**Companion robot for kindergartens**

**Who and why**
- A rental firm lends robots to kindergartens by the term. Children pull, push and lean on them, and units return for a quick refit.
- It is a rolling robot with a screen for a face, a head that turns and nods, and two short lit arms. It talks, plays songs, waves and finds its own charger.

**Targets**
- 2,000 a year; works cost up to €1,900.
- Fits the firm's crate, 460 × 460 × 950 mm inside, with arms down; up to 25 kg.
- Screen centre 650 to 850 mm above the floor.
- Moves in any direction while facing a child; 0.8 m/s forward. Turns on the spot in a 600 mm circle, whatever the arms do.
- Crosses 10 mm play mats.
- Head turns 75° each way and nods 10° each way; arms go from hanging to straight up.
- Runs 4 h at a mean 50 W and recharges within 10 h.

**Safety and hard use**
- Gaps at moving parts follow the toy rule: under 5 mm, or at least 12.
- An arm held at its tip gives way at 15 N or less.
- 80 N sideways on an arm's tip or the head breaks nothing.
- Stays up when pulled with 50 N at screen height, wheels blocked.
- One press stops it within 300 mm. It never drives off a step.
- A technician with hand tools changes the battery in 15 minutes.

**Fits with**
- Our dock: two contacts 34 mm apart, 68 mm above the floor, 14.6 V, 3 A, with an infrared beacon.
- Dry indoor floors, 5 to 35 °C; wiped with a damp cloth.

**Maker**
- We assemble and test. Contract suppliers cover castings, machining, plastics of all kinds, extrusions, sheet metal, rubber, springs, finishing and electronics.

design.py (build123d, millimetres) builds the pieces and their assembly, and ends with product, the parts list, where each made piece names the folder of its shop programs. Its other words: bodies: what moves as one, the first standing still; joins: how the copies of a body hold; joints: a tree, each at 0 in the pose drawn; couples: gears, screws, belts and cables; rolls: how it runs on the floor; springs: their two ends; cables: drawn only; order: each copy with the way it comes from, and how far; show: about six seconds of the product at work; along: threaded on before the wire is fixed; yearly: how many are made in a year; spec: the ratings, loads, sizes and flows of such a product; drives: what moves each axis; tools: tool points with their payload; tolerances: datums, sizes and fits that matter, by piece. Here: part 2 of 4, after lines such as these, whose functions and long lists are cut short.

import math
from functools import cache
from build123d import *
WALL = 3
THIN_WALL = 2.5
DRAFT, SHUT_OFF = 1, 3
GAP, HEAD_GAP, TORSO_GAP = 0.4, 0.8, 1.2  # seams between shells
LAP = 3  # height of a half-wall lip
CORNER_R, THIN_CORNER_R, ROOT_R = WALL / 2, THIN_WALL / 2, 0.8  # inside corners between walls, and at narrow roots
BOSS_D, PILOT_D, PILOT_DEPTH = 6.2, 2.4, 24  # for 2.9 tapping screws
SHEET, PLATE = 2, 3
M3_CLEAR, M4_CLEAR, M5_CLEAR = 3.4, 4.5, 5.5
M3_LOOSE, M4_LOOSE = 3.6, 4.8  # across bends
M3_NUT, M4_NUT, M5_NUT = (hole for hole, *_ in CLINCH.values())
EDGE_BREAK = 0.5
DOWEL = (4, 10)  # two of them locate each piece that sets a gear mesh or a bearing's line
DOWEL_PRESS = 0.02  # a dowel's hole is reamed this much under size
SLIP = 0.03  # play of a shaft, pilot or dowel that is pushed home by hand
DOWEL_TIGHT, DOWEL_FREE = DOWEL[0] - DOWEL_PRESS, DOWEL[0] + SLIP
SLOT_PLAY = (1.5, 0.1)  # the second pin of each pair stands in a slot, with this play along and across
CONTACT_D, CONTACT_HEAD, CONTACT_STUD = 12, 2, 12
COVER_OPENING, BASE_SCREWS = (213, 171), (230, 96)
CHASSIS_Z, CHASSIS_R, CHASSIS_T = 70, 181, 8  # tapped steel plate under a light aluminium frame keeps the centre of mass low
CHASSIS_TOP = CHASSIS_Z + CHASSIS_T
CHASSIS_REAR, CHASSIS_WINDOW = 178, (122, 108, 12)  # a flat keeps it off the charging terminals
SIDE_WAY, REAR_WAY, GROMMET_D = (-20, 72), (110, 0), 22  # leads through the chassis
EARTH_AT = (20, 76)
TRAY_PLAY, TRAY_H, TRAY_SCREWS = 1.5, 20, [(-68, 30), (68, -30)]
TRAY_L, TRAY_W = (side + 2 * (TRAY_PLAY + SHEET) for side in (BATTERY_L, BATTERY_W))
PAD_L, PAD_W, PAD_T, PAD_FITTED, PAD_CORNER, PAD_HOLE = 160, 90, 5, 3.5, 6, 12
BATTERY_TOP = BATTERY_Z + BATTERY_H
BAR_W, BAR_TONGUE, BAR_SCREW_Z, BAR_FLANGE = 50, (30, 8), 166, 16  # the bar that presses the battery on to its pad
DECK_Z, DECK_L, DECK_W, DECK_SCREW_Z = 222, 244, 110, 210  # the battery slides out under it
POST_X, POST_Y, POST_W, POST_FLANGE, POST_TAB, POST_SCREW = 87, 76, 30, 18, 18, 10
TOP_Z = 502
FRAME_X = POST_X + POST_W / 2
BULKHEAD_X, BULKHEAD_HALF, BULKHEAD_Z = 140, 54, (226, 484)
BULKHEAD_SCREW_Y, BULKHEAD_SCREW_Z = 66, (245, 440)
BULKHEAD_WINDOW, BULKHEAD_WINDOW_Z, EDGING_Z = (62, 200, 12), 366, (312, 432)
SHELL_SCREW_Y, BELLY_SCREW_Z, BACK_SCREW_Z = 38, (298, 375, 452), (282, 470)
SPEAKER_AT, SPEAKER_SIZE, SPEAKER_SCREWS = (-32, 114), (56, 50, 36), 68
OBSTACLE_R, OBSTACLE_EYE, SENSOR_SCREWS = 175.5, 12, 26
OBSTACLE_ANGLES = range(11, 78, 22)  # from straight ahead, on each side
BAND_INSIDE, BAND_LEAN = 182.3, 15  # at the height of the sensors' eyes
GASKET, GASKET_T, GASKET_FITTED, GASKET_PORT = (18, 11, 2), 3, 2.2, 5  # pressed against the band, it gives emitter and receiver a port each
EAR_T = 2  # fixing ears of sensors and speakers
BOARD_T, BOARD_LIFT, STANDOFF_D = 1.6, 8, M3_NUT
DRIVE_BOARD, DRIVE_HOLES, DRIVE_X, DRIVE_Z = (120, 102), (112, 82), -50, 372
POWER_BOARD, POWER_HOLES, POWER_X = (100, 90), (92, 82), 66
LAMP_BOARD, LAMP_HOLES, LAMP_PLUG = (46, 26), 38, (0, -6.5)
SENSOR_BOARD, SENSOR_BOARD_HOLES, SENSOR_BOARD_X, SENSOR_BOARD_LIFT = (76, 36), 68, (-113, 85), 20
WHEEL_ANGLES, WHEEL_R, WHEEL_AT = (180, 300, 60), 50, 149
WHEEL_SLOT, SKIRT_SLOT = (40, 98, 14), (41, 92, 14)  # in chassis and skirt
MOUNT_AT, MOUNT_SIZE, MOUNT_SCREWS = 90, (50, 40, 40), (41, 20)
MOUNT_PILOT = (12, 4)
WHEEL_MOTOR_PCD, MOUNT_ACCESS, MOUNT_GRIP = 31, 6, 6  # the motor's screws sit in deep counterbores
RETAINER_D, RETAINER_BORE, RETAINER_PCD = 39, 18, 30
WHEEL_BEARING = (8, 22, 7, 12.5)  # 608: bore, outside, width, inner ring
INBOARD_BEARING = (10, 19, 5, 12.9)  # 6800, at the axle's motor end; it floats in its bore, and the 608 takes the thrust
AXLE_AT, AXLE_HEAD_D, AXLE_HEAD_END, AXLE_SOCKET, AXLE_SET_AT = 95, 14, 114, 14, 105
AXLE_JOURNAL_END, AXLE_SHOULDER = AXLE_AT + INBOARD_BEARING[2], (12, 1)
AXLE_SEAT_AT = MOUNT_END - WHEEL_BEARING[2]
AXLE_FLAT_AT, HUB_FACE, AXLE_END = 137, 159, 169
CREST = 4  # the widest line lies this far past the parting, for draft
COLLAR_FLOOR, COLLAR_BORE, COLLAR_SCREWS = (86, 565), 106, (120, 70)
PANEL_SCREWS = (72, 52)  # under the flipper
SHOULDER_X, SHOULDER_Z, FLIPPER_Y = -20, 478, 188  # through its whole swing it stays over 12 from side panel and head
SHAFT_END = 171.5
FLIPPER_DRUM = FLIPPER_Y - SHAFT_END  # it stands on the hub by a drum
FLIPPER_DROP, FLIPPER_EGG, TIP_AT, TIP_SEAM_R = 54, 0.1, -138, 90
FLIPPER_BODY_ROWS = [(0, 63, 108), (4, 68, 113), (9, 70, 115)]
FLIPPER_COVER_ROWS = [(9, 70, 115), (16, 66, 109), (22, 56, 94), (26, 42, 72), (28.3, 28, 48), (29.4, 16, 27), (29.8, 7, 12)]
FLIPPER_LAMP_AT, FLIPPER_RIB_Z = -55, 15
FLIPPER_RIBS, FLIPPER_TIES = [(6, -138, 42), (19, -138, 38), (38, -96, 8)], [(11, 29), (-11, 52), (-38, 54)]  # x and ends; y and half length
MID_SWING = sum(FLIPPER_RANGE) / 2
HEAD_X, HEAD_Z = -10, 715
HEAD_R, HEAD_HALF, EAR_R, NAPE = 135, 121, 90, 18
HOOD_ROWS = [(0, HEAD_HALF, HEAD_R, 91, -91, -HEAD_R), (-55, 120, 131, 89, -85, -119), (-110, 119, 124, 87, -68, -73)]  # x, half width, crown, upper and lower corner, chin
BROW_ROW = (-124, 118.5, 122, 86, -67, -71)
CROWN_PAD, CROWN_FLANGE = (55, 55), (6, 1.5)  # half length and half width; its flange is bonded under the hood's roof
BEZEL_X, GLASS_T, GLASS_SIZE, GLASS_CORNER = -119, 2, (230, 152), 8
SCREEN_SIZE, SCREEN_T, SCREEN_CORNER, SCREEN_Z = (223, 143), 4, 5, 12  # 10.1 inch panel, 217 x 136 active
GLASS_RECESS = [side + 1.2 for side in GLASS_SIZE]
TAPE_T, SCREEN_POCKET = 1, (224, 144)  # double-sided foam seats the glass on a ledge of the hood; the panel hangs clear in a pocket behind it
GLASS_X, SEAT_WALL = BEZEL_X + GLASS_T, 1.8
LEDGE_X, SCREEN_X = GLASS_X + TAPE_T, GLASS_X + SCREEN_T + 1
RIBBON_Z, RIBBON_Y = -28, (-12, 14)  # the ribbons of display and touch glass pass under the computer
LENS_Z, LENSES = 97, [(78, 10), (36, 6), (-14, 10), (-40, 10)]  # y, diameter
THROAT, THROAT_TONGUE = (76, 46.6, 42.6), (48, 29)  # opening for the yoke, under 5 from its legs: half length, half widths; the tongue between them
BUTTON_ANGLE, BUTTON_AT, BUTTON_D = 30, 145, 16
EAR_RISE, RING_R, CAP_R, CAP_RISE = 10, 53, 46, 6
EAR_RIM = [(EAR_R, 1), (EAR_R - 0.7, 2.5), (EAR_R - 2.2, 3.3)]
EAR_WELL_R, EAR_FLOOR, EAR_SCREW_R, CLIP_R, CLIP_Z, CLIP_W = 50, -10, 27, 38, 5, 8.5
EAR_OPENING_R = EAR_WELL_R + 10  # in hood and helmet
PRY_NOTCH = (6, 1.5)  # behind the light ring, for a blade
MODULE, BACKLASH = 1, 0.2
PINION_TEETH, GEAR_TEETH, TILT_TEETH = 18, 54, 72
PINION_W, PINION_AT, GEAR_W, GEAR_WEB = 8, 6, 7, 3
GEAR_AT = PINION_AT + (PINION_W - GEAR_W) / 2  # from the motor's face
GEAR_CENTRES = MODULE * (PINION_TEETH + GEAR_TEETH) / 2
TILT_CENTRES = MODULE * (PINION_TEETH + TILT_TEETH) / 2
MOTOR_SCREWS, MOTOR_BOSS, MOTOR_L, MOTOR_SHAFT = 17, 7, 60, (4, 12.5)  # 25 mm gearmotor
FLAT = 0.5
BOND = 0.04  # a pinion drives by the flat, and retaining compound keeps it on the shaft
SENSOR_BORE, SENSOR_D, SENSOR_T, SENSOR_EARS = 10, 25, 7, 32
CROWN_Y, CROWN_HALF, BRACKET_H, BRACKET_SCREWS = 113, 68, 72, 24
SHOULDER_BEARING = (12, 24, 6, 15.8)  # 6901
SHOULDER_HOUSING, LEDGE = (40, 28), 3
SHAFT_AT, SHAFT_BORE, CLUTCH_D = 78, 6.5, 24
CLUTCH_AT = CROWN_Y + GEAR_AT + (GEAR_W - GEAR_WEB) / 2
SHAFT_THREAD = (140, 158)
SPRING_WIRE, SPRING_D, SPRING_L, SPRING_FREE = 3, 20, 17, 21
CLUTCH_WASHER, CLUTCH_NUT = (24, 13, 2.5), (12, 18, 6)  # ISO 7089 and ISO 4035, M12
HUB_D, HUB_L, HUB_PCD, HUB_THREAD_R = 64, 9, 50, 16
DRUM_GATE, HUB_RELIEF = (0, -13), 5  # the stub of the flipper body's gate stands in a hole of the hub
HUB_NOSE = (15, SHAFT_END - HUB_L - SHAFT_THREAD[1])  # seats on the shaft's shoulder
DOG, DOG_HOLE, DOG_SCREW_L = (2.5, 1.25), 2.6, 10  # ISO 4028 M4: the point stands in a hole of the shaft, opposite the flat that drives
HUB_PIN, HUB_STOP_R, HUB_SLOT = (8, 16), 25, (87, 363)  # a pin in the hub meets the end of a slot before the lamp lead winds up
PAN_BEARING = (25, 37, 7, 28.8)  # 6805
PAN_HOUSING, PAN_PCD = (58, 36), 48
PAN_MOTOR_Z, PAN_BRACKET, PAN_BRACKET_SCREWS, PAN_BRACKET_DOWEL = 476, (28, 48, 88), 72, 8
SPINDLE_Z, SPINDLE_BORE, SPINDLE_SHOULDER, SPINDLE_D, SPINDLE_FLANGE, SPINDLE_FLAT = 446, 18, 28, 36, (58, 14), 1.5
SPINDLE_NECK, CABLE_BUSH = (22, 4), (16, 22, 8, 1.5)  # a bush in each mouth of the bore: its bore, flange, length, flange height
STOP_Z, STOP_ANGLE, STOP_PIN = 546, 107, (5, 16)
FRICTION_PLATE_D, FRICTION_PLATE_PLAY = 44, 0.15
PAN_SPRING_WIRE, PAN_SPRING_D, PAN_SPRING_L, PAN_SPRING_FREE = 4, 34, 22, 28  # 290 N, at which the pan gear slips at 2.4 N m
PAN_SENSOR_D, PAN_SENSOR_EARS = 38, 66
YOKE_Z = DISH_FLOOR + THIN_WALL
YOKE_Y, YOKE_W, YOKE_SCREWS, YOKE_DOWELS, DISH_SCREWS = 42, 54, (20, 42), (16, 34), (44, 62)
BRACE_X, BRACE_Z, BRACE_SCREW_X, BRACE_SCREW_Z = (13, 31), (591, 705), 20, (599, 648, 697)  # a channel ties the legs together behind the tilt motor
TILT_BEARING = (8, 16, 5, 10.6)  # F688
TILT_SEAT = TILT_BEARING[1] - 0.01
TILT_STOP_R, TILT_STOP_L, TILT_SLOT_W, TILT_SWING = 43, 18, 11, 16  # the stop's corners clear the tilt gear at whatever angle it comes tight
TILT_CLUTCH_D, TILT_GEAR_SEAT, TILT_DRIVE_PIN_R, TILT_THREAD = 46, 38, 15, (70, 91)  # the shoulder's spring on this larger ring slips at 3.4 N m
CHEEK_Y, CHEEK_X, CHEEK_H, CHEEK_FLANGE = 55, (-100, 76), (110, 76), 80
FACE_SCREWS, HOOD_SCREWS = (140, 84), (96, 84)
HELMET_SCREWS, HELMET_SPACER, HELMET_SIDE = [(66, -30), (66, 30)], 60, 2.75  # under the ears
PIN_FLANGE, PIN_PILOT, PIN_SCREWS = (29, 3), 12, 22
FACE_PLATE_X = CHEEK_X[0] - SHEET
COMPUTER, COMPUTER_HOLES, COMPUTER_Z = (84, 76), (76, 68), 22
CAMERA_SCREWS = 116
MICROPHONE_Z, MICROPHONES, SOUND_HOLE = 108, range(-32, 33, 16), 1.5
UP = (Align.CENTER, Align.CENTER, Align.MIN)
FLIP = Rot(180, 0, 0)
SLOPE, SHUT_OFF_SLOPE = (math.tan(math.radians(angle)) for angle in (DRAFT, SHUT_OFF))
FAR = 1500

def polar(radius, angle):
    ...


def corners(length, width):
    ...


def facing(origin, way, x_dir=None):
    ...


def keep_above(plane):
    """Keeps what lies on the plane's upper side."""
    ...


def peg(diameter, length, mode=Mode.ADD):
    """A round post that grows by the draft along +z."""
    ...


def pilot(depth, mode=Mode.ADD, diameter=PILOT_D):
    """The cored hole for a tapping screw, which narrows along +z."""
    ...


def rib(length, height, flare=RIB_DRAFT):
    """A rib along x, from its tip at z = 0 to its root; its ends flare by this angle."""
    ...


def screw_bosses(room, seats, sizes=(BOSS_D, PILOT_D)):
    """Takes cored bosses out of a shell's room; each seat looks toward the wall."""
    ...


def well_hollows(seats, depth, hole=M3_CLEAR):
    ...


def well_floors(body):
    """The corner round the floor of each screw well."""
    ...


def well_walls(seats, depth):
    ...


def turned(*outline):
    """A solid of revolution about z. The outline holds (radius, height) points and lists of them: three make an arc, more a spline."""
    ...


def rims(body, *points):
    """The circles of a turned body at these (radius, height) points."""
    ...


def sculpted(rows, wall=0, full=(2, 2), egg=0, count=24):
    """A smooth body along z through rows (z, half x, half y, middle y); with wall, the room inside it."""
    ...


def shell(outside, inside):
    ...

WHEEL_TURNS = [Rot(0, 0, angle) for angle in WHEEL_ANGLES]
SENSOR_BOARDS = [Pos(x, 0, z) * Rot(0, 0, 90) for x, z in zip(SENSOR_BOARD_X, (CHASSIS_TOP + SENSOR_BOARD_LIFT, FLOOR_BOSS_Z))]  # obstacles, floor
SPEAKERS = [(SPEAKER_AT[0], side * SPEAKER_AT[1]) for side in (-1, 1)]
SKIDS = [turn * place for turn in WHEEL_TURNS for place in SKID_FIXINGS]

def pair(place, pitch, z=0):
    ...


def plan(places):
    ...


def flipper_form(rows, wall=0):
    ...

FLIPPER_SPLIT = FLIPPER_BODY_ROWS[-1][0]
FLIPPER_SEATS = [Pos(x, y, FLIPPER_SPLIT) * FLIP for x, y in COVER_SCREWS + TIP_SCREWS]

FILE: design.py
FLIPPER_LAMP = Pos(0, FLIPPER_LAMP_AT, FLIPPER_RIB_Z + 1) * Rot(0, 0, 180)
HUB_SCREWS = [polar(HUB_PCD / 2, angle) for angle in range(0, 360, 60)]


@cache
def flipper_ribs():
    """The grid that carries a pull on the tip into the drum, with the lamp's bosses."""
    depth = FLIPPER_RIB_Z + FLIPPER_DRUM
    webs = [Pos(side * x, (start + end) / 2) * Rot(0, 0, 90) * rib(end - start, depth) for side in (-1, 1) for x, start, end in FLIPPER_RIBS]
    webs += [Pos(0, y) * rib(2 * half, depth) for y, half in FLIPPER_TIES]
    with BuildPart() as grid:
        with Locations(Pos(0, 0, FLIPPER_RIB_Z) * Rot(0, 180, 0)):
            add(webs)
        with Locations(*pair(FLIPPER_LAMP * FLIP, LAMP_HOLES)):
            peg(BOSS_D, depth)
            pilot(FLIPPER_LAMP.position.Z - THIN_WALL, Mode.SUBTRACT)
    return grid.part


@cache
def flipper_body_outside():
    with BuildPart() as body:
        add(flipper_ribs())
        keep_above(Plane.XY.offset(THIN_WALL))
        add(flipper_form(FLIPPER_BODY_ROWS))
        with Locations((0, 0, -FLIPPER_DRUM)):
            peg(HUB_D, FLIPPER_DRUM)
        fillet(rims(body, (HUB_D / 2, 0)), THIN_CORNER_R)
        well_hollows(FLIPPER_SEATS, 10)
        holes(Plane.XY.offset(-FLIPPER_DRUM), M3_CLEAR, HUB_SCREWS)
        holes(Plane.XY.offset(-FLIPPER_DRUM), 8, [(0, 0)])
    return body.part


@cache
def flipper_body_inside():
    rows = [(z + THIN_WALL, a - THIN_WALL * share, b - THIN_WALL * share) for (z, a, b), share in zip(FLIPPER_BODY_ROWS, (0.3, 0.7, 0.8))]
    with BuildPart() as room:
        add(flipper_form(rows))
        with Locations((0, 0, THIN_WALL - FLIPPER_DRUM)):
            peg(HUB_D - 2 * THIN_WALL, FLIPPER_DRUM)
        fillet(room.faces().sort_by(Axis.Z)[0].edges(), ROOT_R)
        add(flipper_ribs(), mode=Mode.SUBTRACT)
        well_walls(FLIPPER_SEATS, 10)
    return room.part


@cache
def flipper_dome(way):
    """The outer face of the flipper: the lamp cover (way 1) or the tip (way -1)."""
    with BuildPart() as dome:
        add(flipper_form(FLIPPER_COVER_ROWS))
        for z in (0, 30):
            with BuildSketch(Plane.XY.offset(FLIPPER_SPLIT - 1 + z)), Locations((0, TIP_AT + 2 * TIP_SEAM_R)):
                SlotCenterToCenter(2 * TIP_SEAM_R, 2 * (TIP_SEAM_R - way * (0.1 + z * SLOPE)), rotation=90)
        loft(ruled=True, mode=Mode.INTERSECT if way > 0 else Mode.SUBTRACT)
    return dome.part


@cache
def flipper_dome_inside():
    with BuildPart() as room:
        add(flipper_form(FLIPPER_COVER_ROWS, THIN_WALL))
        screw_bosses(room.part, [seat * FLIP for seat in FLIPPER_SEATS])
    return room.part


def make_flipper_body():
    return shell(flipper_body_outside(), flipper_body_inside())


def make_flipper_lamp_cover():
    return shell(flipper_dome(1), flipper_dome_inside())


def make_flipper_tip():
    return shell(flipper_dome(-1), flipper_dome_inside())


# ---------------------------------------------------------------- Head shells

HELMET_SEATS = [facing((x, side * (HEAD_HALF - (x - 3) * SLOPE), z), (0, side, 0)) for side in (-1, 1) for x, z in HELMET_SCREWS]
HOOD_SEATS = [facing((FACE_PLATE_X, y, z), (-1, 0, 0)) for y, z in corners(*HOOD_SCREWS)]
BUTTON = Rot(0, 90 - BUTTON_ANGLE, 0) * Pos(0, 0, BUTTON_AT)
EAR_SEATS = [Pos(*polar(EAR_SCREW_R, angle), CHEEK_Y + SHEET - HEAD_HALF) for angle in (60, 180, 300)]
EAR_LAMP = Pos(-4, 0, EAR_FLOOR + 7) * Rot(0, 0, 90)


def head_openings():
    """Adds the ways for yoke and ears to the room in the head."""
    (length, middle, end), (reach, half) = THROAT, THROAT_TONGUE
    with BuildPart() as ways:
        with BuildSketch(Plane.XY.offset(-100)) as throat:
            side = [(length, end), (0, middle), (-length, end), (-length, half + 2), (-reach, half)]
            Polygon(*side, *[(x, -y) for x, y in side[::-1]], align=None)
            fillet(throat.vertices().filter_by(lambda v: abs(v.X) > 1), 5)
        extrude(amount=-60)
        Cylinder(EAR_OPENING_R, 3 * HEAD_HALF, rotation=(90, 0, 90))
    add(ways.part)


def head_ball(wall=0):
    rise = HEAD_R - HOOD_ROWS[0][3]
    arc = (HEAD_HALF**2 + rise**2) / (2 * rise)
    heights = [(y, HEAD_R - arc + math.sqrt(arc**2 - y**2)) for y in range(-132, 133, 33)]
    rows = [(y, r + CREST + NAPE * (1 - (y / HEAD_HALF) ** 2), r, 0) for y, r in heights]
    return facing((-CREST, 0, 0), (0, 1, 0), (-1, 0, 0)) * sculpted(rows, wall)


@cache
def helmet_outside():
    with BuildPart() as lip:  # laps under the hood
        add(head_ball(WALL / 2 + 0.2))
        Box(2 * LAP, 2 * HEAD_HALF - 16, FAR, mode=Mode.INTERSECT)
    with BuildPart() as helmet:
        add(head_ball())
        keep_above(Plane.YZ.offset(HEAD_GAP))
        add(lip.part)
        for side in (-1, 1):
            keep_above(Plane((0, side * HEAD_HALF, 0), z_dir=(-SLOPE, -side, 0)))
        with Locations(BUTTON):
            Cone(14, 26, 7, align=UP, mode=Mode.SUBTRACT)
    return helmet.part


@cache
def helmet_inside():
    with BuildPart() as room:
        add(head_ball(WALL))
        for side in (-1, 1):
            keep_above(Plane((0, side * (HEAD_HALF - HELMET_SIDE), 0), z_dir=(-SLOPE, -side, 0)))
        fillet(room.faces().filter_by(GeomType.PLANE).edges(), WALL)
        with Locations(BUTTON * Pos(0, 0, -WALL)):
            Cone(15, 29, 8, align=UP, mode=Mode.SUBTRACT)
        head_openings()
    return room.part


def make_helmet():
    with BuildPart() as helmet:
        add(shell(helmet_outside(), helmet_inside()))
        with Locations(BUTTON):
            Cylinder(BUTTON_D / 2 + 0.25, 4 * WALL, mode=Mode.SUBTRACT)
        with Locations(*HELMET_SEATS):
            Cylinder(M4_LOOSE / 2, 4 * WALL, mode=Mode.SUBTRACT)
    return helmet.part


def hood_section(row, wall=0, x=None):
    """Flat sides between an arched roof and an arched chin."""
    _, half, top, upper, lower, chin = row
    half, top, chin = half - wall, top - wall, chin + wall
    upper, lower = upper - wall / 2, lower + wall * (1 - (lower - chin) / 90)
    with BuildSketch(Plane.YZ.offset(row[0] if x is None else x)) as section:
        with BuildLine():
            ThreePointArc((half, upper), (0, top), (-half, upper))
            Line((-half, upper), (-half, lower))
            ThreePointArc((-half, lower), (0, chin), (half, lower))
            Line((half, lower), (half, upper))
        make_face()
        fillet(section.vertices(), 8 - wall)
    return section.sketch.face()


@cache
def hood_form():
    with BuildPart() as form:
        loft([hood_section(row) for row in HOOD_ROWS])
    return form.part


@cache
def hood_room():
    seam, middle, front = HOOD_ROWS
    with BuildPart() as room:
        loft([hood_section(seam, WALL), hood_section(middle, WALL + 0.2), hood_section(front, WALL + 0.6, SCREEN_X + THIN_WALL)])
        loft([hood_section(seam, WALL / 2 - 0.2, 1), hood_section(seam, WALL / 2, -LAP - 0.5)])
    return room.part


def crown_patch(grow):
    """An upright prism on the crown pad's outline."""
    with BuildPart() as patch:
        with BuildSketch(Plane.XY.offset(HEAD_R - 30)), Locations((2 * LAP, 0)):
            Ellipse(CROWN_PAD[0] + 2 * LAP + grow, CROWN_PAD[1] + grow)
        extrude(amount=40)
    return patch.part


@cache
def hood_outside():
    with BuildPart() as hood:
        add(hood_form())
        loft([hood_section(HOOD_ROWS[-1]), hood_section(BROW_ROW)])
        loft([hood_section(BROW_ROW, 2.4, BEZEL_X), hood_section(BROW_ROW, 2.2, BROW_ROW[0] - 1)], mode=Mode.SUBTRACT)
        for x, size, corner in ((LEDGE_X, GLASS_RECESS, GLASS_CORNER), (SCREEN_X, SCREEN_POCKET, SCREEN_CORNER)):
            with BuildSketch(Plane.YZ.offset(x)), Locations((0, SCREEN_Z)):
                RectangleRounded(*size, corner)
            extrude(amount=-10, taper=-DRAFT, mode=Mode.SUBTRACT)
        fillet(hood.faces().sort_by_distance((SCREEN_X, 0, SCREEN_Z))[0].edges(), CORNER_R)
        with BuildSketch(Plane.YZ.offset(BEZEL_X - 1)):
            for y, diameter in LENSES:
                with Locations((y, LENS_Z)):
                    Circle(diameter / 2 + 0.3)
            with Locations(*[(y, MICROPHONE_Z) for y in MICROPHONES]):  # for the microphones
                Circle(SOUND_HOLE / 2)
        with BuildSketch(Plane.YZ.offset(SCREEN_X - 1)), Locations((0, RIBBON_Z)):  # for the ribbons of display and touch glass
            RectangleRounded(56, 20, 5)
        extrude(amount=WALL + 2, mode=Mode.SUBTRACT)
    return hood.part


@cache
def hood_inside():
    front, mouth = HOOD_ROWS[-1], SCREEN_X + WALL + CORNER_R
    with BuildPart() as brow:  # cored round the seats of glass and panel
        loft([hood_section(front, WALL + 0.8, mouth), hood_section(BROW_ROW, WALL + 0.6, BEZEL_X + THIN_WALL)])
        fillet(brow.faces().sort_by(Axis.X)[0].edges(), THIN_CORNER_R)
        for x, size, corner in ((LEDGE_X + SEAT_WALL, GLASS_RECESS, GLASS_CORNER), (mouth, SCREEN_POCKET, SCREEN_CORNER)):
            with BuildSketch(Plane.YZ.offset(x)), Locations((0, SCREEN_Z)):
                RectangleRounded(*(side + 2 * SEAT_WALL for side in size), corner + SEAT_WALL)
            extrude(amount=-10, taper=-DRAFT, mode=Mode.SUBTRACT)
    with BuildPart() as room:
        add(hood_room())
        fillet(room.faces().sort_by(Axis.X)[0].edges(), CORNER_R)
        screw_bosses(room.part, HOOD_SEATS)
        add(brow.part)
        add(crown_patch(GAP / 2))
        head_openings()
    return room.part


def make_hood():
    return shell(hood_outside(), hood_inside())


@cache
def crown_pad_outside():
    with BuildPart() as flange:
        add(hood_room() & crown_patch(CROWN_FLANGE[0]))
        keep_above(Plane((-2 * LAP, 0, HEAD_R), z_dir=(-1, 0, -SLOPE)))
    with BuildPart() as pad:
        add(hood_form() & crown_patch(0))
        add(flange.part)
    return pad.part


@cache
def crown_pad_inside():
    with BuildPart() as ledge:
        add(crown_patch(2 * CROWN_FLANGE[0]) - crown_patch(-2))
        keep_above(Plane((-2 * LAP + 1, 0, HEAD_R), z_dir=(-1, 0, SLOPE)))
        add(Pos(0, 0, -CROWN_FLANGE[1]) * hood_room(), mode=Mode.SUBTRACT)
    return shell(hood_room(), ledge.part)


def make_crown_pad():
    return shell(crown_pad_outside(), crown_pad_inside())


def make_display_tape():
    with BuildPart() as tape:
        with BuildSketch():
            RectangleRounded(*GLASS_SIZE, GLASS_CORNER)
            RectangleRounded(*SCREEN_POCKET, SCREEN_CORNER, mode=Mode.SUBTRACT)
        extrude(amount=TAPE_T)
    return tape.part


def ear_clip():
    """A clip for the light ring; it narrows toward its barb."""
    root, tip = EAR_FLOOR - 1, CLIP_Z + 3
    with BuildPart() as clip:
        with BuildSketch(Plane.XZ):
            Polygon((CLIP_R - 2.4, root), (CLIP_R + 1.6, root), (CLIP_R + 0.6, CLIP_Z + 0.9), (CLIP_R - 0.6, tip), (CLIP_R - 2, tip), align=None)
        extrude(amount=CLIP_W, both=True)
        with BuildSketch(Plane.YZ), Locations((0, (root + tip) / 2)):
            Trapezoid(CLIP_W, tip - root, 90 - SHUT_OFF)
        extrude(amount=EAR_R, mode=Mode.INTERSECT)
    return clip.part


@cache
def ear_disc_outside():
    ledge, clip = EAR_RISE - 2, ear_clip()
    with BuildPart() as ear:
        add(turned(
            (0, -70), (EAR_WELL_R, -70), (EAR_WELL_R + 6, 0), (EAR_R, 0), EAR_RIM, (RING_R + 0.4, EAR_RISE), (RING_R + 0.2, ledge),
            (EAR_WELL_R, ledge), (EAR_WELL_R - 1, EAR_FLOOR), (0, EAR_FLOOR)
        ))
        fillet(rims(ear, (EAR_WELL_R - 1, EAR_FLOOR)), THIN_CORNER_R)
        well_hollows(EAR_SEATS, 55)
        fillet(well_floors(ear), THIN_CORNER_R)
        with Locations(*pair(EAR_LAMP * FLIP, LAMP_HOLES)):
            peg(BOSS_D, 8)
            pilot(11, Mode.SUBTRACT)
        with Locations((20, 0, EAR_FLOOR)):  # for the lamp lead
            Cylinder(6, 8, mode=Mode.SUBTRACT)
        with BuildSketch(Plane.XZ):
            notch = ledge - PRY_NOTCH[1]
            Polygon((EAR_WELL_R + 1, notch), (RING_R + 1, notch), (RING_R + 7, EAR_RISE + 1), (EAR_WELL_R + 1, EAR_RISE + 1), align=None)
        extrude(amount=PRY_NOTCH[0] / 2, both=True, mode=Mode.SUBTRACT)
        with PolarLocations(0, 3):
            add(clip)
    return ear.part


@cache
def ear_disc_inside():
    step, root, foot = (RING_R + 2.5, EAR_RISE - 3), (EAR_WELL_R + 2.3, EAR_RISE - 4.5), (EAR_WELL_R + 1.3, EAR_FLOOR - THIN_WALL)
    with BuildPart() as room:
        add(turned((0, -75), (EAR_R - 2, -75), (EAR_R - 2, -1), (EAR_R - 3, 0.5), step, (RING_R + 2, root[1]), root, foot, (0, foot[1])))
        fillet(rims(room, step, root), THIN_CORNER_R)
        fillet(rims(room, foot), THIN_CORNER_R + THIN_WALL)
        well_walls(EAR_SEATS, 55)
        fillet(room.edges(Select.NEW), THIN_CORNER_R)
        with Locations((RING_R + 2, 0, EAR_RISE - 5.5)):  # the floor of the pry notch
            Box(10, PRY_NOTCH[0] + 4, WALL, align=UP, mode=Mode.SUBTRACT)
        for angle in (0, 120, 240):  # a window under each clip; its roof is the ramp on which the ring lets go
            with BuildSketch(Plane.XZ.rotated((0, 0, angle))):
                Polygon((CLIP_R - 0.4, EAR_FLOOR - 4), (CLIP_R + 3, EAR_FLOOR - 4), (CLIP_R + 2.6, CLIP_Z + 2.7), (CLIP_R - 0.1, CLIP_Z), align=None)
            extrude(amount=5, both=True)
    return room.part


def make_ear_disc():
    return shell(ear_disc_outside(), ear_disc_inside())


def make_light_ring():
    return turned(
        (CLIP_R, CLIP_Z - 2), (CAP_R - 1.5, CLIP_Z - 2), (CAP_R - 1.2, EAR_RISE - 2), (RING_R, EAR_RISE - 2), (RING_R, EAR_RISE),
        (CAP_R - 3.2, EAR_RISE), (CAP_R - 3.5, CLIP_Z), (CLIP_R, CLIP_Z)
    )


def dome_arc(radius, rim, apex):
    """Three points of a spherical dome, from its rim to the axis."""
    sphere = (radius**2 + (apex - rim) ** 2) / (2 * (apex - rim))
    return [(radius, rim), (radius / 2, apex - sphere + math.sqrt(sphere**2 - radius**2 / 4)), (0, apex)]


def make_ear_cap():
    return turned((CAP_R - 2.5, 0), (CAP_R, 0), dome_arc(CAP_R - 0.2, 2, CAP_RISE), dome_arc(CAP_R - 2.6, 0.4, CAP_RISE - 2)[::-1])


# ---------------------------------------------------------------- Sheet metal


def bent(plane, line, width, thickness=SHEET):
    """A strip bent square along the corners of its middle line, lying to both sides of the plane."""
    points = [Vector(p) for p in line]
    lefts = [Vector(0, 0, thickness / 2).cross((b - a).normalized()) for a, b in zip(points, points[1:])]
    shifts = [lefts[0], *(a + b for a, b in zip(lefts, lefts[1:])), lefts[-1]]
    with BuildPart() as strip:
        with BuildSketch(plane) as section:
            Polygon(*[p + s for p, s in zip(points, shifts)], *[p - s for p, s in zip(points, shifts)][::-1], align=None)
            for point, shift, a, b in zip(points[1:], shifts[1:], lefts, lefts[1:]):
                inward = shift * math.copysign(1, a.cross(b).Z)
                fillet(section.vertices().sort_by_distance(point + inward)[0], thickness)
                fillet(section.vertices().sort_by_distance(point - inward)[0], 2 * thickness)
        extrude(amount=width / 2, both=True)
    add(strip.part)


def holes(plane, diameter, points, depth=PLATE):
    with Locations(plane), Locations(*points):
        Cylinder(diameter / 2, 2 * depth, mode=Mode.SUBTRACT)


def hole_and_slot(plane, dowels, diameters=(DOWEL[0], DOWEL[0])):
    """A reamed hole for the first dowel, and for the second a slot that points at it."""
    first, second = dowels
    holes(plane, diameters[0] + SLIP, [first])
    with BuildSketch(plane) as slot, Locations(second):
        SlotOverall(*(diameters[1] + play for play in SLOT_PLAY), rotation=math.degrees(math.atan2(second[1] - first[1], second[0] - first[0])))
    extrude(slot.sketch, PLATE, both=True, mode=Mode.SUBTRACT)


def window(plane, at, length, width, corner=6):
    with BuildPart() as cutter:
        with BuildSketch(plane), Locations(at):
            RectangleRounded(length, width, corner)
        extrude(amount=PLATE, both=True)
    add(cutter.part, mode=Mode.SUBTRACT)


POST_SCREWS = corners(2 * POST_X, 2 * (POST_Y - POST_SCREW))
MOUNT_SEATS = [
    turn * Pos(MOUNT_AT + MOUNT_SIZE[2] / 2 + along, across, CHASSIS_Z) for turn in WHEEL_TURNS for across, along in corners(*MOUNT_SCREWS)
]
OBSTACLE_SENSORS = [Rot(0, 0, 90 - side * angle) * Pos(0, OBSTACLE_R, CHASSIS_TOP) for side in (-1, 1) for angle in OBSTACLE_ANGLES]
OBSTACLE_FACE = Pos(0, BAND_INSIDE - OBSTACLE_R, OBSTACLE_EYE) * Rot(BAND_LEAN - 90, 0, 0) * Pos(0, 0, -GASKET_FITTED)
SPEAKER_SEATS = [Pos(x, y, CHASSIS_Z - EAR_T) for x, y in SPEAKERS]
GROMMETS = [(SIDE_WAY[0], -SIDE_WAY[1]), SIDE_WAY, REAR_WAY]
DECK_STANDOFFS = [(DRIVE_X + x, y) for x, y in corners(*DRIVE_HOLES)] + [(POWER_X + x, y) for x, y in corners(*POWER_HOLES)]
PAN_SCREWS = [polar(PAN_PCD / 2, angle) for angle in (45, 135, 225, 315)]
HOUSING_SCREWS = [polar(SENSOR_EARS / 2, angle) for angle in (60, 180, 300)]
HOUSING_DOWELS = [polar(SENSOR_EARS / 2, angle) for angle in (120, 240)]
HOUSING_SENSOR_SCREWS = [polar(SENSOR_EARS / 2, ear + side * MID_SWING) for side in (-1, 1) for ear in (0, 180)]  # a pair for each shoulder
PAN_DOWELS = [(side * PAN_PCD / 2, 0) for side in (-1, 1)]
PAN_BRACKET_DOWELS = [(side * PAN_BRACKET_DOWEL, side * PAN_BRACKET_SCREWS / 2) for side in (-1, 1)]
WHEEL_MOTOR_SCREWS = [polar(WHEEL_MOTOR_PCD / 2, angle) for angle in (90, 210, 330)]
RETAINER_SCREWS = [polar(RETAINER_PCD / 2, angle) for angle in (30, 150, 270)]


def make_chassis():
    width, length, corner = WHEEL_SLOT
    with BuildPart() as chassis:
        with BuildSketch():
            Circle(CHASSIS_R)
            with Locations((CHASSIS_REAR, 0)):
                Rectangle(FAR, FAR, align=(Align.MIN, Align.CENTER), mode=Mode.SUBTRACT)
            with Locations((-WHEEL_AT, 0)):  # the rim before the front wheel carries two obstacle sensors
                RectangleRounded(width, length, corner, mode=Mode.SUBTRACT)
            with Locations(*[turn * Pos(WHEEL_AT + width / 2, 0) for turn in WHEEL_TURNS[1:]]):
                RectangleRounded(2 * width, length, corner, mode=Mode.SUBTRACT)
            RectangleRounded(*CHASSIS_WINDOW, mode=Mode.SUBTRACT)
            with Locations(*SPEAKERS):
                RectangleRounded(SPEAKER_SIZE[0] + 1, SPEAKER_SIZE[1] + 1, 8, mode=Mode.SUBTRACT)
        extrude(amount=CHASSIS_T)
        ears = [*((place, SENSOR_SCREWS) for place in OBSTACLE_SENSORS), *((place, SPEAKER_SCREWS) for place in SPEAKER_SEATS), (SENSOR_BOARDS[0], SENSOR_BOARD_HOLES)]
        holes(Plane.XY, M5_CLEAR, POST_SCREWS, CHASSIS_T)
        holes(Plane.XY, 4, plan(MOUNT_SEATS + SKIDS) + TRAY_SCREWS + corners(*BASE_SCREWS), CHASSIS_T)
        holes(Plane.XY, 3, plan(seat for ear in ears for seat in pair(*ear)) + [EARTH_AT], CHASSIS_T)
        holes(Plane.XY, GROMMET_D, GROMMETS, CHASSIS_T)
    return chassis.part

def make_battery_tray():
    """Its tall front wall has the slot for the battery bar."""
    slot_z = BATTERY_TOP - CHASSIS_TOP + SHEET - PLATE / 2
    front = Plane.YZ.offset(-TRAY_L / 2)
    with BuildPart() as tray:
        for plane, span, width, height in ((Plane.XZ, TRAY_L, TRAY_W - 20, slot_z + 8), (Plane.YZ, TRAY_W, TRAY_L - 20, TRAY_H)):
            half = (span - SHEET) / 2
            bent(plane, [(-half, height), (-half, SHEET / 2), (half, SHEET / 2), (half, TRAY_H)], width)
        holes(Plane.XY, M4_CLEAR, TRAY_SCREWS)
        window(Plane.XY, (0, 0), 100, 60)
        window(front, (0, slot_z), BAR_TONGUE[0] + 2, PLATE, 1)
        window(front, (0, slot_z / 2), 70, 44)
    return tray.part


def make_battery_bar():
    """It slides over the battery from the rear: the tongue enters the tray's slot, and the flange is screwed to the rear posts."""
    front, rear, screw_z, (width, length) = SHEET + 1 - TRAY_L / 2, FRAME_X + SHEET / 2, BAR_SCREW_Z - BATTERY_TOP, BAR_TONGUE
    with BuildPart() as bar:
        bent(Plane.XZ, [(front, SHEET / 2), (rear, SHEET / 2), (rear, screw_z)], BAR_W)
        with BuildSketch(), Locations((front, 0)):
            RectangleRounded(2 * length, width, 4)
        extrude(amount=SHEET)
        with BuildSketch(Plane.YZ.offset(FRAME_X)), Locations((0, screw_z)):
            RectangleRounded(2 * POST_Y, BAR_FLANGE, 4)
        extrude(amount=SHEET)
        holes(Plane.YZ.offset(rear), M4_LOOSE, [(side * BULKHEAD_SCREW_Y, screw_z) for side in (-1, 1)])
    return bar.part


def make_battery_pad():
    with BuildPart() as pad:
        with BuildSketch():
            RectangleRounded(PAD_L, PAD_W, PAD_CORNER)
        extrude(amount=PAD_T)
        holes(Plane.XY, PAD_HOLE, TRAY_SCREWS, PAD_T)
    return pad.part


def make_deck():
    """A cross arm at each end has a tab bent down against each post."""
    arm, tab_y, tab_x = DECK_L / 2 - FRAME_X - 3 * SHEET, POST_Y - POST_FLANGE / 2, FRAME_X + SHEET / 2
    with BuildPart() as deck:
        with BuildSketch():
            Rectangle(DECK_L, DECK_W)
            with GridLocations(DECK_L - arm, 0, 2, 1):
                Rectangle(arm, 2 * POST_Y)
        extrude(amount=SHEET)
        for end, side in corners(2, 2):
            line = [(end * DECK_L / 2, SHEET / 2), (end * tab_x, SHEET / 2), (end * tab_x, DECK_SCREW_Z - DECK_Z - 8)]
            bent(Plane.XZ.offset(side * tab_y), line, POST_FLANGE)
        holes(Plane.YZ, M4_LOOSE, [(side * BULKHEAD_SCREW_Y, DECK_SCREW_Z - DECK_Z) for side in (-1, 1)], DECK_L)
        holes(Plane.XY, STANDOFF_D, DECK_STANDOFFS)
        window(Plane.XY, (DRIVE_X, 0), 84, 56)
        window(Plane.XY, (POWER_X, 0), 64, 56)
    return deck.part


def make_frame_post():
    length, half, mid = TOP_Z - CHASSIS_TOP, (POST_W - SHEET) / 2, SHEET / 2
    with BuildPart() as post:
        bent(Plane.XY.offset(length / 2), [(-half, POST_FLANGE), (-half, mid), (half, mid), (half, POST_FLANGE)], length - 14)
        bent(Plane.YZ, [(POST_TAB, mid), (mid, mid), (mid, length - mid), (POST_TAB, length - mid)], POST_W - 5 * SHEET)
        for z in (0, length):
            holes(Plane.XY.offset(z), M5_NUT, [(0, POST_SCREW)])
        holes(Plane.YZ, M4_NUT, [(POST_Y - BULKHEAD_SCREW_Y, z - CHASSIS_TOP) for z in (BAR_SCREW_Z, DECK_SCREW_Z, *BULKHEAD_SCREW_Z)], POST_W)
        holes(Plane.XZ, M4_NUT, [(0, SHOULDER_Z - CHASSIS_TOP + side * BRACKET_SCREWS / 2) for side in (-1, 1)])
    return post.part


def make_bulkhead():
    foot, top, leg = FRAME_X + SHEET / 2, BULKHEAD_X - SHEET / 2, BULKHEAD_HALF - SHEET / 2
    face = Plane.YZ.offset(BULKHEAD_X)
    with BuildPart() as bulkhead:
        bent(
            Plane.XY.offset(sum(BULKHEAD_Z) / 2), [(foot, -POST_Y), (foot, -leg), (top, -leg), (top, leg), (foot, leg), (foot, POST_Y)],
            BULKHEAD_Z[1] - BULKHEAD_Z[0]
        )
        holes(Plane.YZ.offset(FRAME_X), M4_LOOSE, [(side * BULKHEAD_SCREW_Y, z) for side in (-1, 1) for z in BULKHEAD_SCREW_Z])
        holes(face, M4_CLEAR, [(side * SHELL_SCREW_Y, z) for side in (-1, 1) for z in BELLY_SCREW_Z])
        holes(face, M4_NUT, [(side * SHELL_SCREW_Y, z) for side in (-1, 1) for z in BACK_SCREW_Z])
        holes(face, STANDOFF_D, [(y, DRIVE_Z + z) for z, y in corners(*DRIVE_HOLES)])
        window(face, (0, BULKHEAD_WINDOW_Z), *BULKHEAD_WINDOW)
    return bulkhead.part


def make_top_plate():
    with BuildPart() as plate:
        with BuildSketch():
            RectangleRounded(2 * FRAME_X, 2 * POST_Y, 8)
        extrude(amount=PLATE)
        holes(Plane.XY, PAN_BEARING[1] - 2, [(0, 0)])  # it bears the outer ring, and clears the circlip's lugs
        holes(Plane.XY, M5_CLEAR, POST_SCREWS)
        holes(Plane.XY, M4_CLEAR, PAN_SCREWS)
        hole_and_slot(Plane.XY, PAN_DOWELS)
        holes(Plane.XY, 3, corners(*COLLAR_SCREWS) + [(side * PAN_SENSOR_EARS / 2, 0) for side in (-1, 1)])
        holes(Plane((GEAR_CENTRES, 0, 0)), 3, [(0, side * PAN_BRACKET_SCREWS / 2) for side in (-1, 1)])
        holes(Plane((GEAR_CENTRES, 0, 0)), DOWEL_TIGHT, PAN_BRACKET_DOWELS)
    return plate.part


def motor_holes(plane):
    holes(plane, MOTOR_BOSS + SLIP, [(0, 0)])
    holes(plane, M3_CLEAR, [(0, -MOTOR_SCREWS / 2), (0, MOTOR_SCREWS / 2)])


def make_pan_motor_bracket():
    width, span, length = PAN_BRACKET
    foot, leg = TOP_Z - PAN_MOTOR_Z - SHEET / 2, (span - SHEET) / 2
    with BuildPart() as bracket:
        bent(Plane.YZ, [(-length / 2, foot), (-leg, foot), (-leg, SHEET / 2), (leg, SHEET / 2), (leg, foot), (length / 2, foot)], width)
        motor_holes(Plane.XY)
        holes(Plane.XY.offset(foot), M3_LOOSE, [(0, side * PAN_BRACKET_SCREWS / 2) for side in (-1, 1)])
        hole_and_slot(Plane.XY.offset(foot), PAN_BRACKET_DOWELS)
    return bracket.part


def make_shoulder_bracket():
    """About the shoulder axis, which is z."""
    foot, top, leg = POST_Y + SHEET / 2, CROWN_Y + SHEET / 2, CROWN_HALF - SHEET / 2
    line = [(-FRAME_X, foot), (-leg, foot), (-leg, top), (leg, top), (leg, foot), (FRAME_X, foot)]
    face = Plane.XY.offset(CROWN_Y)
    with BuildPart() as bracket:
        bent(Plane.XZ, [(x - SHOULDER_X, z) for x, z in line], BRACKET_H)
        holes(Plane.XY.offset(POST_Y), M4_LOOSE, [(x - SHOULDER_X, y) for x, y in corners(2 * POST_X, BRACKET_SCREWS)])
        holes(face, SHOULDER_BEARING[1] - 4, [(0, 0)])
        holes(face, M3_CLEAR, HOUSING_SCREWS)
        hole_and_slot(face, HOUSING_DOWELS)
        holes(face, M3_NUT, corners(*PANEL_SCREWS))
        motor_holes(Plane((GEAR_CENTRES, 0, CROWN_Y)))
    return bracket.part


def make_yoke_leg():
    height, leg = HEAD_Z - YOKE_Z, PLATE / 2 - YOKE_Y
    face = Plane((0, leg, height), x_dir=(1, 0, 0), z_dir=(0, -1, 0))
    with BuildPart() as yoke:
        bent(Plane.YZ, [(-SPINDLE_NECK[0] / 2 - GAP, PLATE / 2), (leg, PLATE / 2), (leg, height + TILT_STOP_R + 8)], YOKE_W, PLATE)
        fillet(yoke.edges().filter_by(Axis.Y).group_by(Axis.Z)[-1], 22)
        holes(face, TILT_SEAT, [(0, 0)])
        holes(face, 3, [(-SENSOR_EARS / 2, 0), (SENSOR_EARS / 2, 0)])
        holes(face, M4_NUT, [(0, TILT_STOP_R)])
        motor_holes(Plane((0, leg, height - TILT_CENTRES), x_dir=(0, 0, 1), z_dir=(0, -1, 0)))
        holes(Plane.XY, M4_CLEAR, [(k * YOKE_SCREWS[0], -YOKE_SCREWS[1] / 2) for k in (-1, 0, 1)])
        hole_and_slot(Plane.XY, [(side * YOKE_DOWELS[0] / 2, -YOKE_DOWELS[1] / 2) for side in (-1, 1)])
        holes(Plane.XY, M3_LOOSE, [(side * DISH_SCREWS[0] / 2, -DISH_SCREWS[1] / 2) for side in (-1, 1)])
        holes(face, M4_LOOSE, [(side * BRACE_SCREW_X, z - HEAD_Z) for side in (-1, 1) for z in BRACE_SCREW_Z])
    return yoke.part


def make_yoke_brace():
    (front, rear), (bottom, top), flange = BRACE_X, BRACE_Z, YOKE_Y - PLATE - SHEET / 2
    web = rear - SHEET / 2
    with BuildPart() as brace:
        bent(Plane.XY.offset((bottom + top) / 2), [(front, -flange), (web, -flange), (web, flange), (front, flange)], top - bottom)
        holes(Plane.XZ, M4_NUT, [(BRACE_SCREW_X, z) for z in BRACE_SCREW_Z], YOKE_Y)
    return brace.part


def make_head_cheek():
    """About the tilt axis, which is z. The ends of the upper curved slot meet the tilt stop."""
    front, rear, web = CHEEK_X[0] + SHEET / 2, CHEEK_X[1], CHEEK_Y + SHEET / 2
    high, low = CHEEK_H[0] / 2, CHEEK_H[1] / 2
    face = Plane.XY.offset(CHEEK_Y)
    with BuildPart() as cheek:
        bent(Plane.XZ, [(front, CHEEK_FLANGE), (front, web), (rear, web)], CHEEK_H[0])
        with BuildSketch():
            Polygon((30, high), (rear, low), (rear, high), align=None)
            mirror(about=Plane.XZ)
        extrude(amount=120, dir=(0, 0, 1), mode=Mode.SUBTRACT)
        with BuildSketch(face):
            for angle in (90, 270):
                SlotArc(Edge.make_circle(TILT_STOP_R, start_angle=angle - TILT_SWING, end_angle=angle + TILT_SWING), TILT_SLOT_W)
        extrude(amount=PLATE, both=True, mode=Mode.SUBTRACT)
        window(face, (-62, 0), 46, 76, 10)
        window(face, (50, 0), 36, 40, 10)
        hole_and_slot(face, [(0, 0), (TILT_DRIVE_PIN_R, 0)], (PIN_PILOT, STOP_PIN[0]))
        holes(face, M3_NUT, plan(EAR_SEATS))
        holes(face, M4_NUT, HELMET_SCREWS)
        holes(face, M3_CLEAR, [(0, -PIN_SCREWS / 2), (0, PIN_SCREWS / 2)])
        holes(Plane.YZ.offset(front), M4_LOOSE, [(y, z) for z, y in corners(*FACE_SCREWS) if z > 0])
    return cheek.part


def make_face_plate():
    """Its z points into the head, its y up."""
    bottom, top = -CHEEK_H[0] / 2, LENS_Z + 7
    with BuildPart() as plate:
        with BuildSketch(), Locations((0, (top + bottom) / 2)):
            RectangleRounded(2 * CHEEK_FLANGE, top - bottom, 6)
        extrude(amount=SHEET)
        holes(Plane.XY, M4_NUT, corners(*FACE_SCREWS))
        holes(Plane.XY, M3_CLEAR, corners(*HOOD_SCREWS))
        holes(Plane.XY, M3_NUT, plan(pair(Pos(0, LENS_Z), CAMERA_SCREWS)))
        holes(Plane.XY, STANDOFF_D, [(x, COMPUTER_Z + y) for x, y in corners(*COMPUTER_HOLES)])
        window(Plane.XY, (0, RIBBON_Z + 36), 60, 96)
        window(Plane.XY, (0, LENS_Z - 18), 130, 20)
    return plate.part


def make_bearing_retainer():
    with BuildPart() as retainer:
        with BuildSketch():
            Circle(RETAINER_D / 2)
        extrude(amount=SHEET)
        holes(Plane.XY, RETAINER_BORE, [(0, 0)])
        holes(Plane.XY, M3_CLEAR, RETAINER_SCREWS)
    return retainer.part


# ---------------------------------------------------------------- Machined pieces

TAPPED = {3: 6, 4: 10}  # depth of blind threads
DOWEL_DEPTH = DOWEL[1] - PLATE


def make_wheel_mount():
    """Its z is the axle, from the motor's face."""
    width, height, length = MOUNT_SIZE
    with BuildPart() as mount:
        Box(width, height, length, align=UP)
        with Locations((0, 0, length)):
            Hole(MOUNT_PILOT[0] / 2)
            Hole(INBOARD_BEARING[1] / 2, length - MOUNT_PILOT[1])
            Hole(WHEEL_BEARING[1] / 2, WHEEL_BEARING[2])
        ledge, mouth = mount.edges().filter_by(GeomType.CIRCLE).group_by(Axis.Z)[-2:]
        chamfer([ledge.sort_by(SortBy.RADIUS)[0], *mouth], EDGE_BREAK)
        holes(Plane.XY, M3_CLEAR, WHEEL_MOTOR_SCREWS, length)
        holes(Plane.XY.offset(length), MOUNT_ACCESS, WHEEL_MOTOR_SCREWS, length - MOUNT_GRIP)
        holes(Plane.XY.offset(length), 3, RETAINER_SCREWS, TAPPED[3])
        holes(Plane.XZ, M4_CLEAR, [(x, length / 2 + z) for x, z in corners(*MOUNT_SCREWS)], height)
        holes(Plane.XZ.offset(height / 2), MOUNT_ACCESS, [(0, AXLE_SET_AT - MOUNT_AT)], height / 2)
    return mount.part


def stepped(start, *steps, edge=EDGE_BREAK):
    """The (radius, z) outline of a shaft from (diameter, end) steps. Its two ends are chamfered, and so is a step down that has a third value, the chamfer."""
    points, z = [], start
    for diameter, end, *broken in steps:
        points += [(diameter / 2, z), *([(diameter / 2, end - broken[0]), (diameter / 2 - broken[0], end)] if broken else [(diameter / 2, end)])]
        z = end
    (r0, z0), (r1, z1) = points[0], points[-1]
    return [(r0 - edge, z0), (r0, z0 + edge), *points[1:-1], (r1, z1 - edge), (r1 - edge, z1)]


def bearing_seat(bearing, length):
    """The bore of a housing from its open end at z = 0 to the ledge that stops the far bearing."""
    r = bearing[1] / 2
    return [(r + EDGE_BREAK, 0), (r, EDGE_BREAK), (r, length - LEDGE), (r - 2, length - LEDGE), (r - 2, length)]


SHOULDER_SEAT_AT = CROWN_Y - SHOULDER_HOUSING[1] + LEDGE
SHOULDER_CLIP, PAN_CLIP = (11.5, 1, 3.3), (23.9, 1.2, 4.4)  # DIN 471 for 12 and 25: groove, thickness, height of the lugs
TILT_CLIP = (6, 0.7, 12)  # DIN 6799: groove, thickness, outside
PAN_GEAR_Z = PAN_MOTOR_Z + GEAR_AT
PAN_PLATES = [PAN_GEAR_Z + GEAR_W - SHEET, PAN_GEAR_Z, PAN_GEAR_Z - PAN_SPRING_L - SHEET]  # over and under the gear's web, and under the spring
PAN_CLIPS = [TOP_Z + PLATE - PAN_CLIP[1], PAN_PLATES[0] + SHEET]  # under the bearing, and over the clutch
PAN_GROOVES = [z + PAN_CLIP[1] for z in PAN_CLIPS]  # their upper flanks
PAN_SEAT_TOP = TOP_Z + PLATE + PAN_HOUSING[1] - LEDGE
SPINDLE_TOP = YOKE_Z + SPINDLE_NECK[1]
TILT_GEAR_AT = YOKE_Y - PLATE + GEAR_AT
TILT_CLUTCH_AT, TILT_HUB_FACE, TILT_SPRING_AT = TILT_GEAR_AT + GEAR_W - GEAR_WEB, YOKE_Y + 4, CHEEK_Y + SHEET + CLUTCH_WASHER[2]
PIN_BODY = CHEEK_Y + SHEET - YOKE_Y - 1
TILT_CLIP_Y, JOURNAL_END = YOKE_Y + 1 - TILT_BEARING[2], 3  # a clip inside each bearing ties both legs to the head
PIN_GROOVE = PIN_BODY + TILT_BEARING[2] + TILT_CLIP[1] + 0.1
AXLE_OUTLINE = stepped(
    AXLE_AT, (INBOARD_BEARING[0], AXLE_JOURNAL_END), (AXLE_SHOULDER[0], AXLE_JOURNAL_END + AXLE_SHOULDER[1]),
    (AXLE_HEAD_D, AXLE_HEAD_END, EDGE_BREAK), (11, AXLE_SEAT_AT), (WHEEL_BEARING[0], HUB_FACE - 2, EDGE_BREAK), (6, AXLE_END)
)
SHAFT_OUTLINE = stepped(
    SHAFT_AT, (SENSOR_BORE - SLIP, SHAFT_AT + SENSOR_T), (SHOULDER_BEARING[0], CROWN_Y), (15, CLUTCH_AT - 3), (CLUTCH_D, CLUTCH_AT),
    (12, SHAFT_THREAD[1], 0.7), (SENSOR_BORE - SLIP, SHAFT_END), edge=0.3
)
SPINDLE_OUTLINE = stepped(
    SPINDLE_Z, (PAN_BEARING[0], PAN_SEAT_TOP), (SPINDLE_SHOULDER, PAN_SEAT_TOP + LEDGE + 1), (SPINDLE_D, YOKE_Z - SPINDLE_FLANGE[1]),
    (SPINDLE_FLANGE[0], YOKE_Z, EDGE_BREAK), (SPINDLE_NECK[0], SPINDLE_TOP)
)
PIN_OUTLINE = stepped(
    -PIN_FLANGE[1], (PIN_FLANGE[0], 0), (PIN_PILOT, SHEET + 1, EDGE_BREAK), (SENSOR_BORE - SLIP, PIN_BODY), (TILT_BEARING[0], PIN_BODY + TILT_BEARING[2] + JOURNAL_END)
)
TILT_HUB_OUTLINE = stepped(
    TILT_CLIP_Y - JOURNAL_END, (TILT_BEARING[0], YOKE_Y + 1), (SENSOR_BORE, TILT_HUB_FACE), (TILT_CLUTCH_D, TILT_CLUTCH_AT),
    (TILT_GEAR_SEAT, CHEEK_Y - 1, EDGE_BREAK), (PIN_PILOT, TILT_THREAD[1])
)
CONTACT_OUTLINE = stepped(-CONTACT_STUD, (4, 0), (CONTACT_D, CONTACT_HEAD))
AXLE_FLATS = [(AXLE_FLAT_AT, HUB_FACE - 2)]
SHAFT_FLATS = [(SHAFT_AT, SHAFT_AT + SENSOR_T - 0.5), (SHAFT_THREAD[1], SHAFT_END)]
SPINDLE_FLATS = [(SPINDLE_Z, TOP_Z)]
PIN_FLATS = [(PIN_BODY - SENSOR_T, PIN_BODY)]


def flats(height, spans, sides=(1,)):
    """Flats on the +y side of a shaft, or on both."""
    for start, end in spans:
        with Locations(*[(0, side * (height + 2.5), start) for side in sides]):
            Box(30, 5, end - start, align=UP, mode=Mode.SUBTRACT)


def cable_bore(diameter, start, end):
    """The outline of a bore from its end back to its start, with both mouths chamfered."""
    r = diameter / 2
    return [(r + EDGE_BREAK, end), (r, end - EDGE_BREAK), (r, start + EDGE_BREAK), (r + EDGE_BREAK, start)]


def clip_groove(clip, shoulder):
    groove, thickness, _ = clip
    add(
        turned((groove / 2, shoulder), (groove / 2, shoulder - thickness - 0.1), (groove, shoulder - thickness - 0.1), (groove, shoulder)),
        mode=Mode.SUBTRACT
    )


def make_wheel_axle():
    with BuildPart() as axle:
        add(turned((0, AXLE_AT), *AXLE_OUTLINE, (0, AXLE_END)))
        holes(Plane.XY.offset(AXLE_AT), 6, [(0, 0)], AXLE_SOCKET)
        holes(Plane.XZ.offset(-AXLE_HEAD_D / 2), 4, [(0, AXLE_SET_AT)], AXLE_HEAD_D / 2)
        flats(WHEEL_BEARING[0] / 2 - FLAT, AXLE_FLATS)
    return axle.part


def make_shoulder_shaft():
    with BuildPart() as shaft:
        add(turned(*SHAFT_OUTLINE, *cable_bore(SHAFT_BORE, SHAFT_AT, SHAFT_END)))
        clip_groove(SHOULDER_CLIP, SHOULDER_SEAT_AT)
        flats(SENSOR_BORE / 2 - FLAT, SHAFT_FLATS)
        holes(Plane.XZ.offset(SENSOR_BORE / 2), DOG_HOLE, [(0, SHAFT_END - HUB_L / 2)])
    return shaft.part


def make_shoulder_housing():
    diameter, length = SHOULDER_HOUSING
    with BuildPart() as housing:
        add(turned(*stepped(0, (diameter, length)), *bearing_seat(SHOULDER_BEARING, length)[::-1]))
        holes(Plane.XY, 3, HOUSING_SCREWS, TAPPED[3])
        holes(Plane.XY, DOWEL_TIGHT, HOUSING_DOWELS, DOWEL_DEPTH)
        holes(Plane.XY.offset(length), 3, HOUSING_SENSOR_SCREWS, TAPPED[3])
    return housing.part


def spacer_sizes(bearing, housing):
    """Outside, bore and length of the tube between the outer rings."""
    return bearing[1] - 0.2, bearing[1] - 4, housing[1] - LEDGE - 2 * bearing[2]


def tube(outside, bore, length):
    with BuildPart() as ring:
        Cylinder(outside / 2, length, align=UP)
        Hole(bore / 2)
    return ring.part


def make_shoulder_spacer():
    return tube(*spacer_sizes(SHOULDER_BEARING, SHOULDER_HOUSING))


def make_clutch_spring():  # the room that the fitted coil takes
    return tube(SPRING_D, SPRING_D - 2 * SPRING_WIRE, SPRING_L)


def make_pan_spring():  # likewise
    return tube(PAN_SPRING_D, PAN_SPRING_D - 2 * PAN_SPRING_WIRE, PAN_SPRING_L)


def make_friction_plate():
    """Keyed to the pan spindle by its two flats."""
    bore = PAN_BEARING[0] + FRICTION_PLATE_PLAY
    with BuildPart() as plate:
        Cylinder(FRICTION_PLATE_D / 2, SHEET, align=UP)
        flatted_bore(bore, bore / 2 - SPINDLE_FLAT, SHEET, sides=(-1, 1))
    return plate.part


HUB_OUTLINE = stepped(-HUB_NOSE[1], (HUB_NOSE[0], 0), (HUB_D, HUB_L))
HUB_MOUTH = SENSOR_BORE + 0.6


def make_flipper_hub():
    with BuildPart() as hub:
        mouth = HUB_MOUTH / 2
        add(turned(*HUB_OUTLINE, (mouth, HUB_L), (0, HUB_L - mouth), (0, mouth - HUB_NOSE[1]), (mouth, -HUB_NOSE[1])))
        flatted_bore(SENSOR_BORE, SENSOR_BORE / 2 - FLAT, HUB_L, sides=(-1,), start=-HUB_NOSE[1])
        holes(Plane.XY, 3, HUB_SCREWS, HUB_L)
        holes(Plane.XY, HUB_RELIEF, [DRUM_GATE], HUB_L)
        holes(Plane.XY, HUB_PIN[0] - DOWEL_PRESS, [(0, -HUB_STOP_R)], HUB_L)
        holes(Plane.XZ.offset(-HUB_D / 2), 4, [(0, HUB_L / 2)], HUB_D / 2)
        holes(Plane.XZ.offset(-HUB_D / 2), M4_CLEAR, [(0, HUB_L / 2)], HUB_D / 2 - HUB_THREAD_R)
    return hub.part


STOP_PINS = [polar(PAN_PCD / 2, 180 + side * STOP_ANGLE) for side in (-1, 1)]


def make_pan_housing():
    diameter, length = PAN_HOUSING
    with BuildPart() as housing:
        add(turned(*stepped(0, (diameter, length)), *bearing_seat(PAN_BEARING, length)[::-1]))
        holes(Plane.XY, 4, PAN_SCREWS, TAPPED[4])
        holes(Plane.XY, DOWEL_TIGHT, PAN_DOWELS, DOWEL_DEPTH)
        holes(Plane.XY.offset(length), STOP_PIN[0] - DOWEL_PRESS, STOP_PINS, STOP_PIN[1] / 2)
    return housing.part


def make_pan_spacer():
    return tube(*spacer_sizes(PAN_BEARING, PAN_HOUSING))


def make_pan_spindle():
    with BuildPart() as spindle:
        add(turned(*SPINDLE_OUTLINE, *cable_bore(SPINDLE_BORE, SPINDLE_Z, SPINDLE_TOP)))
        for top in PAN_GROOVES:
            clip_groove(PAN_CLIP, top)
        flats(PAN_BEARING[0] / 2 - SPINDLE_FLAT, SPINDLE_FLATS, sides=(-1, 1))
        holes(Plane.XY.offset(YOKE_Z), 4, corners(*YOKE_SCREWS), TAPPED[4])
        holes(Plane((HEAD_X, 0, YOKE_Z)), DOWEL_TIGHT, corners(*YOKE_DOWELS), DOWEL_DEPTH)
        holes(Plane.YZ.offset(-SPINDLE_D / 2), STOP_PIN[0] - DOWEL_PRESS, [(0, STOP_Z)], SPINDLE_D / 2)
    return spindle.part


def make_tilt_clutch_hub():
    """The left pivot of the head. A spring outside the cheek draws its flange against the tilt gear, and a pin keys it to the cheek."""
    with BuildPart() as hub:
        add(turned((0, TILT_HUB_OUTLINE[0][1]), *TILT_HUB_OUTLINE, (0, TILT_THREAD[1])))
        clip_groove(TILT_CLIP, TILT_CLIP_Y)
        holes(Plane.XY.offset(TILT_HUB_FACE), STOP_PIN[0] - DOWEL_PRESS, [(TILT_DRIVE_PIN_R, 0)], STOP_PIN[1])
    return hub.part


def make_tilt_pin():
    with BuildPart() as pin:
        add(turned((0, PIN_OUTLINE[0][1]), *PIN_OUTLINE, (0, PIN_OUTLINE[-1][1])))
        clip_groove(TILT_CLIP, PIN_GROOVE)
        flats(SENSOR_BORE / 2 - FLAT, PIN_FLATS)
        holes(Plane.XY, 3, [(0, -PIN_SCREWS / 2), (0, PIN_SCREWS / 2)])
    return pin.part


def make_charging_contact():
    return turned((0, -CONTACT_STUD), *CONTACT_OUTLINE, (0, CONTACT_HEAD))


# ---------------------------------------------------------------- Gears


def gear_outline(teeth, turn=0):
    """Involute teeth of 20 degrees, with a tooth on +x before the turn (in pitches)."""
    pitch, pressure = MODULE * teeth / 2, math.radians(20)
    base, root, tip = pitch * math.cos(pressure), pitch - 1.25 * MODULE, pitch + MODULE

    def half_width(r):
        roll = math.acos(min(base / r, 1))
        return math.degrees((math.pi * MODULE - BACKLASH) / (4 * pitch) + math.tan(pressure) - pressure - math.tan(roll) + roll)

    start = max(base, root)
    flank = [start + (tip - start) * k / 4 for k in range(5)]
    edges = []
    for k in range(teeth):
        angle = 360 * (k + turn) / teeth
        rise, fall = ([Vector(polar(r, angle + side * half_width(r))) for r in [root, *flank]] for side in (-1, 1))
        edges += [
            Edge.make_spline(rise[1:]), Edge.make_line(rise[-1], fall[-1]), Edge.make_spline(fall[1:]),
            Edge.make_line(fall[0], polar(root, angle + 360 / teeth - half_width(root)))
        ]
        if start > root:
            edges += [Edge.make_line(*rise[:2]), Edge.make_line(*fall[:2])]
    return Face(Wire(edges))


def flatted_bore(diameter, flat, end, sides=(1,), start=0):
    """Cuts a bore with a flat on +y, or on these sides."""
    with BuildPart() as bore:
        with Locations((0, 0, start)):
            Cylinder(diameter / 2, end - start, align=UP)
        flats(flat, [(start, end)], sides)
    add(bore.part, mode=Mode.SUBTRACT)


def make_pinion():
    with BuildPart() as pinion:
        extrude(gear_outline(PINION_TEETH), PINION_W, dir=(0, 0, 1))
        flatted_bore(4 + BOND, 2 + BOND / 2 - FLAT, PINION_W)
    return pinion.part


GEAR_RIM_R, TILT_RIM_R = (MODULE * teeth / 2 - 4 for teeth in (GEAR_TEETH, TILT_TEETH))
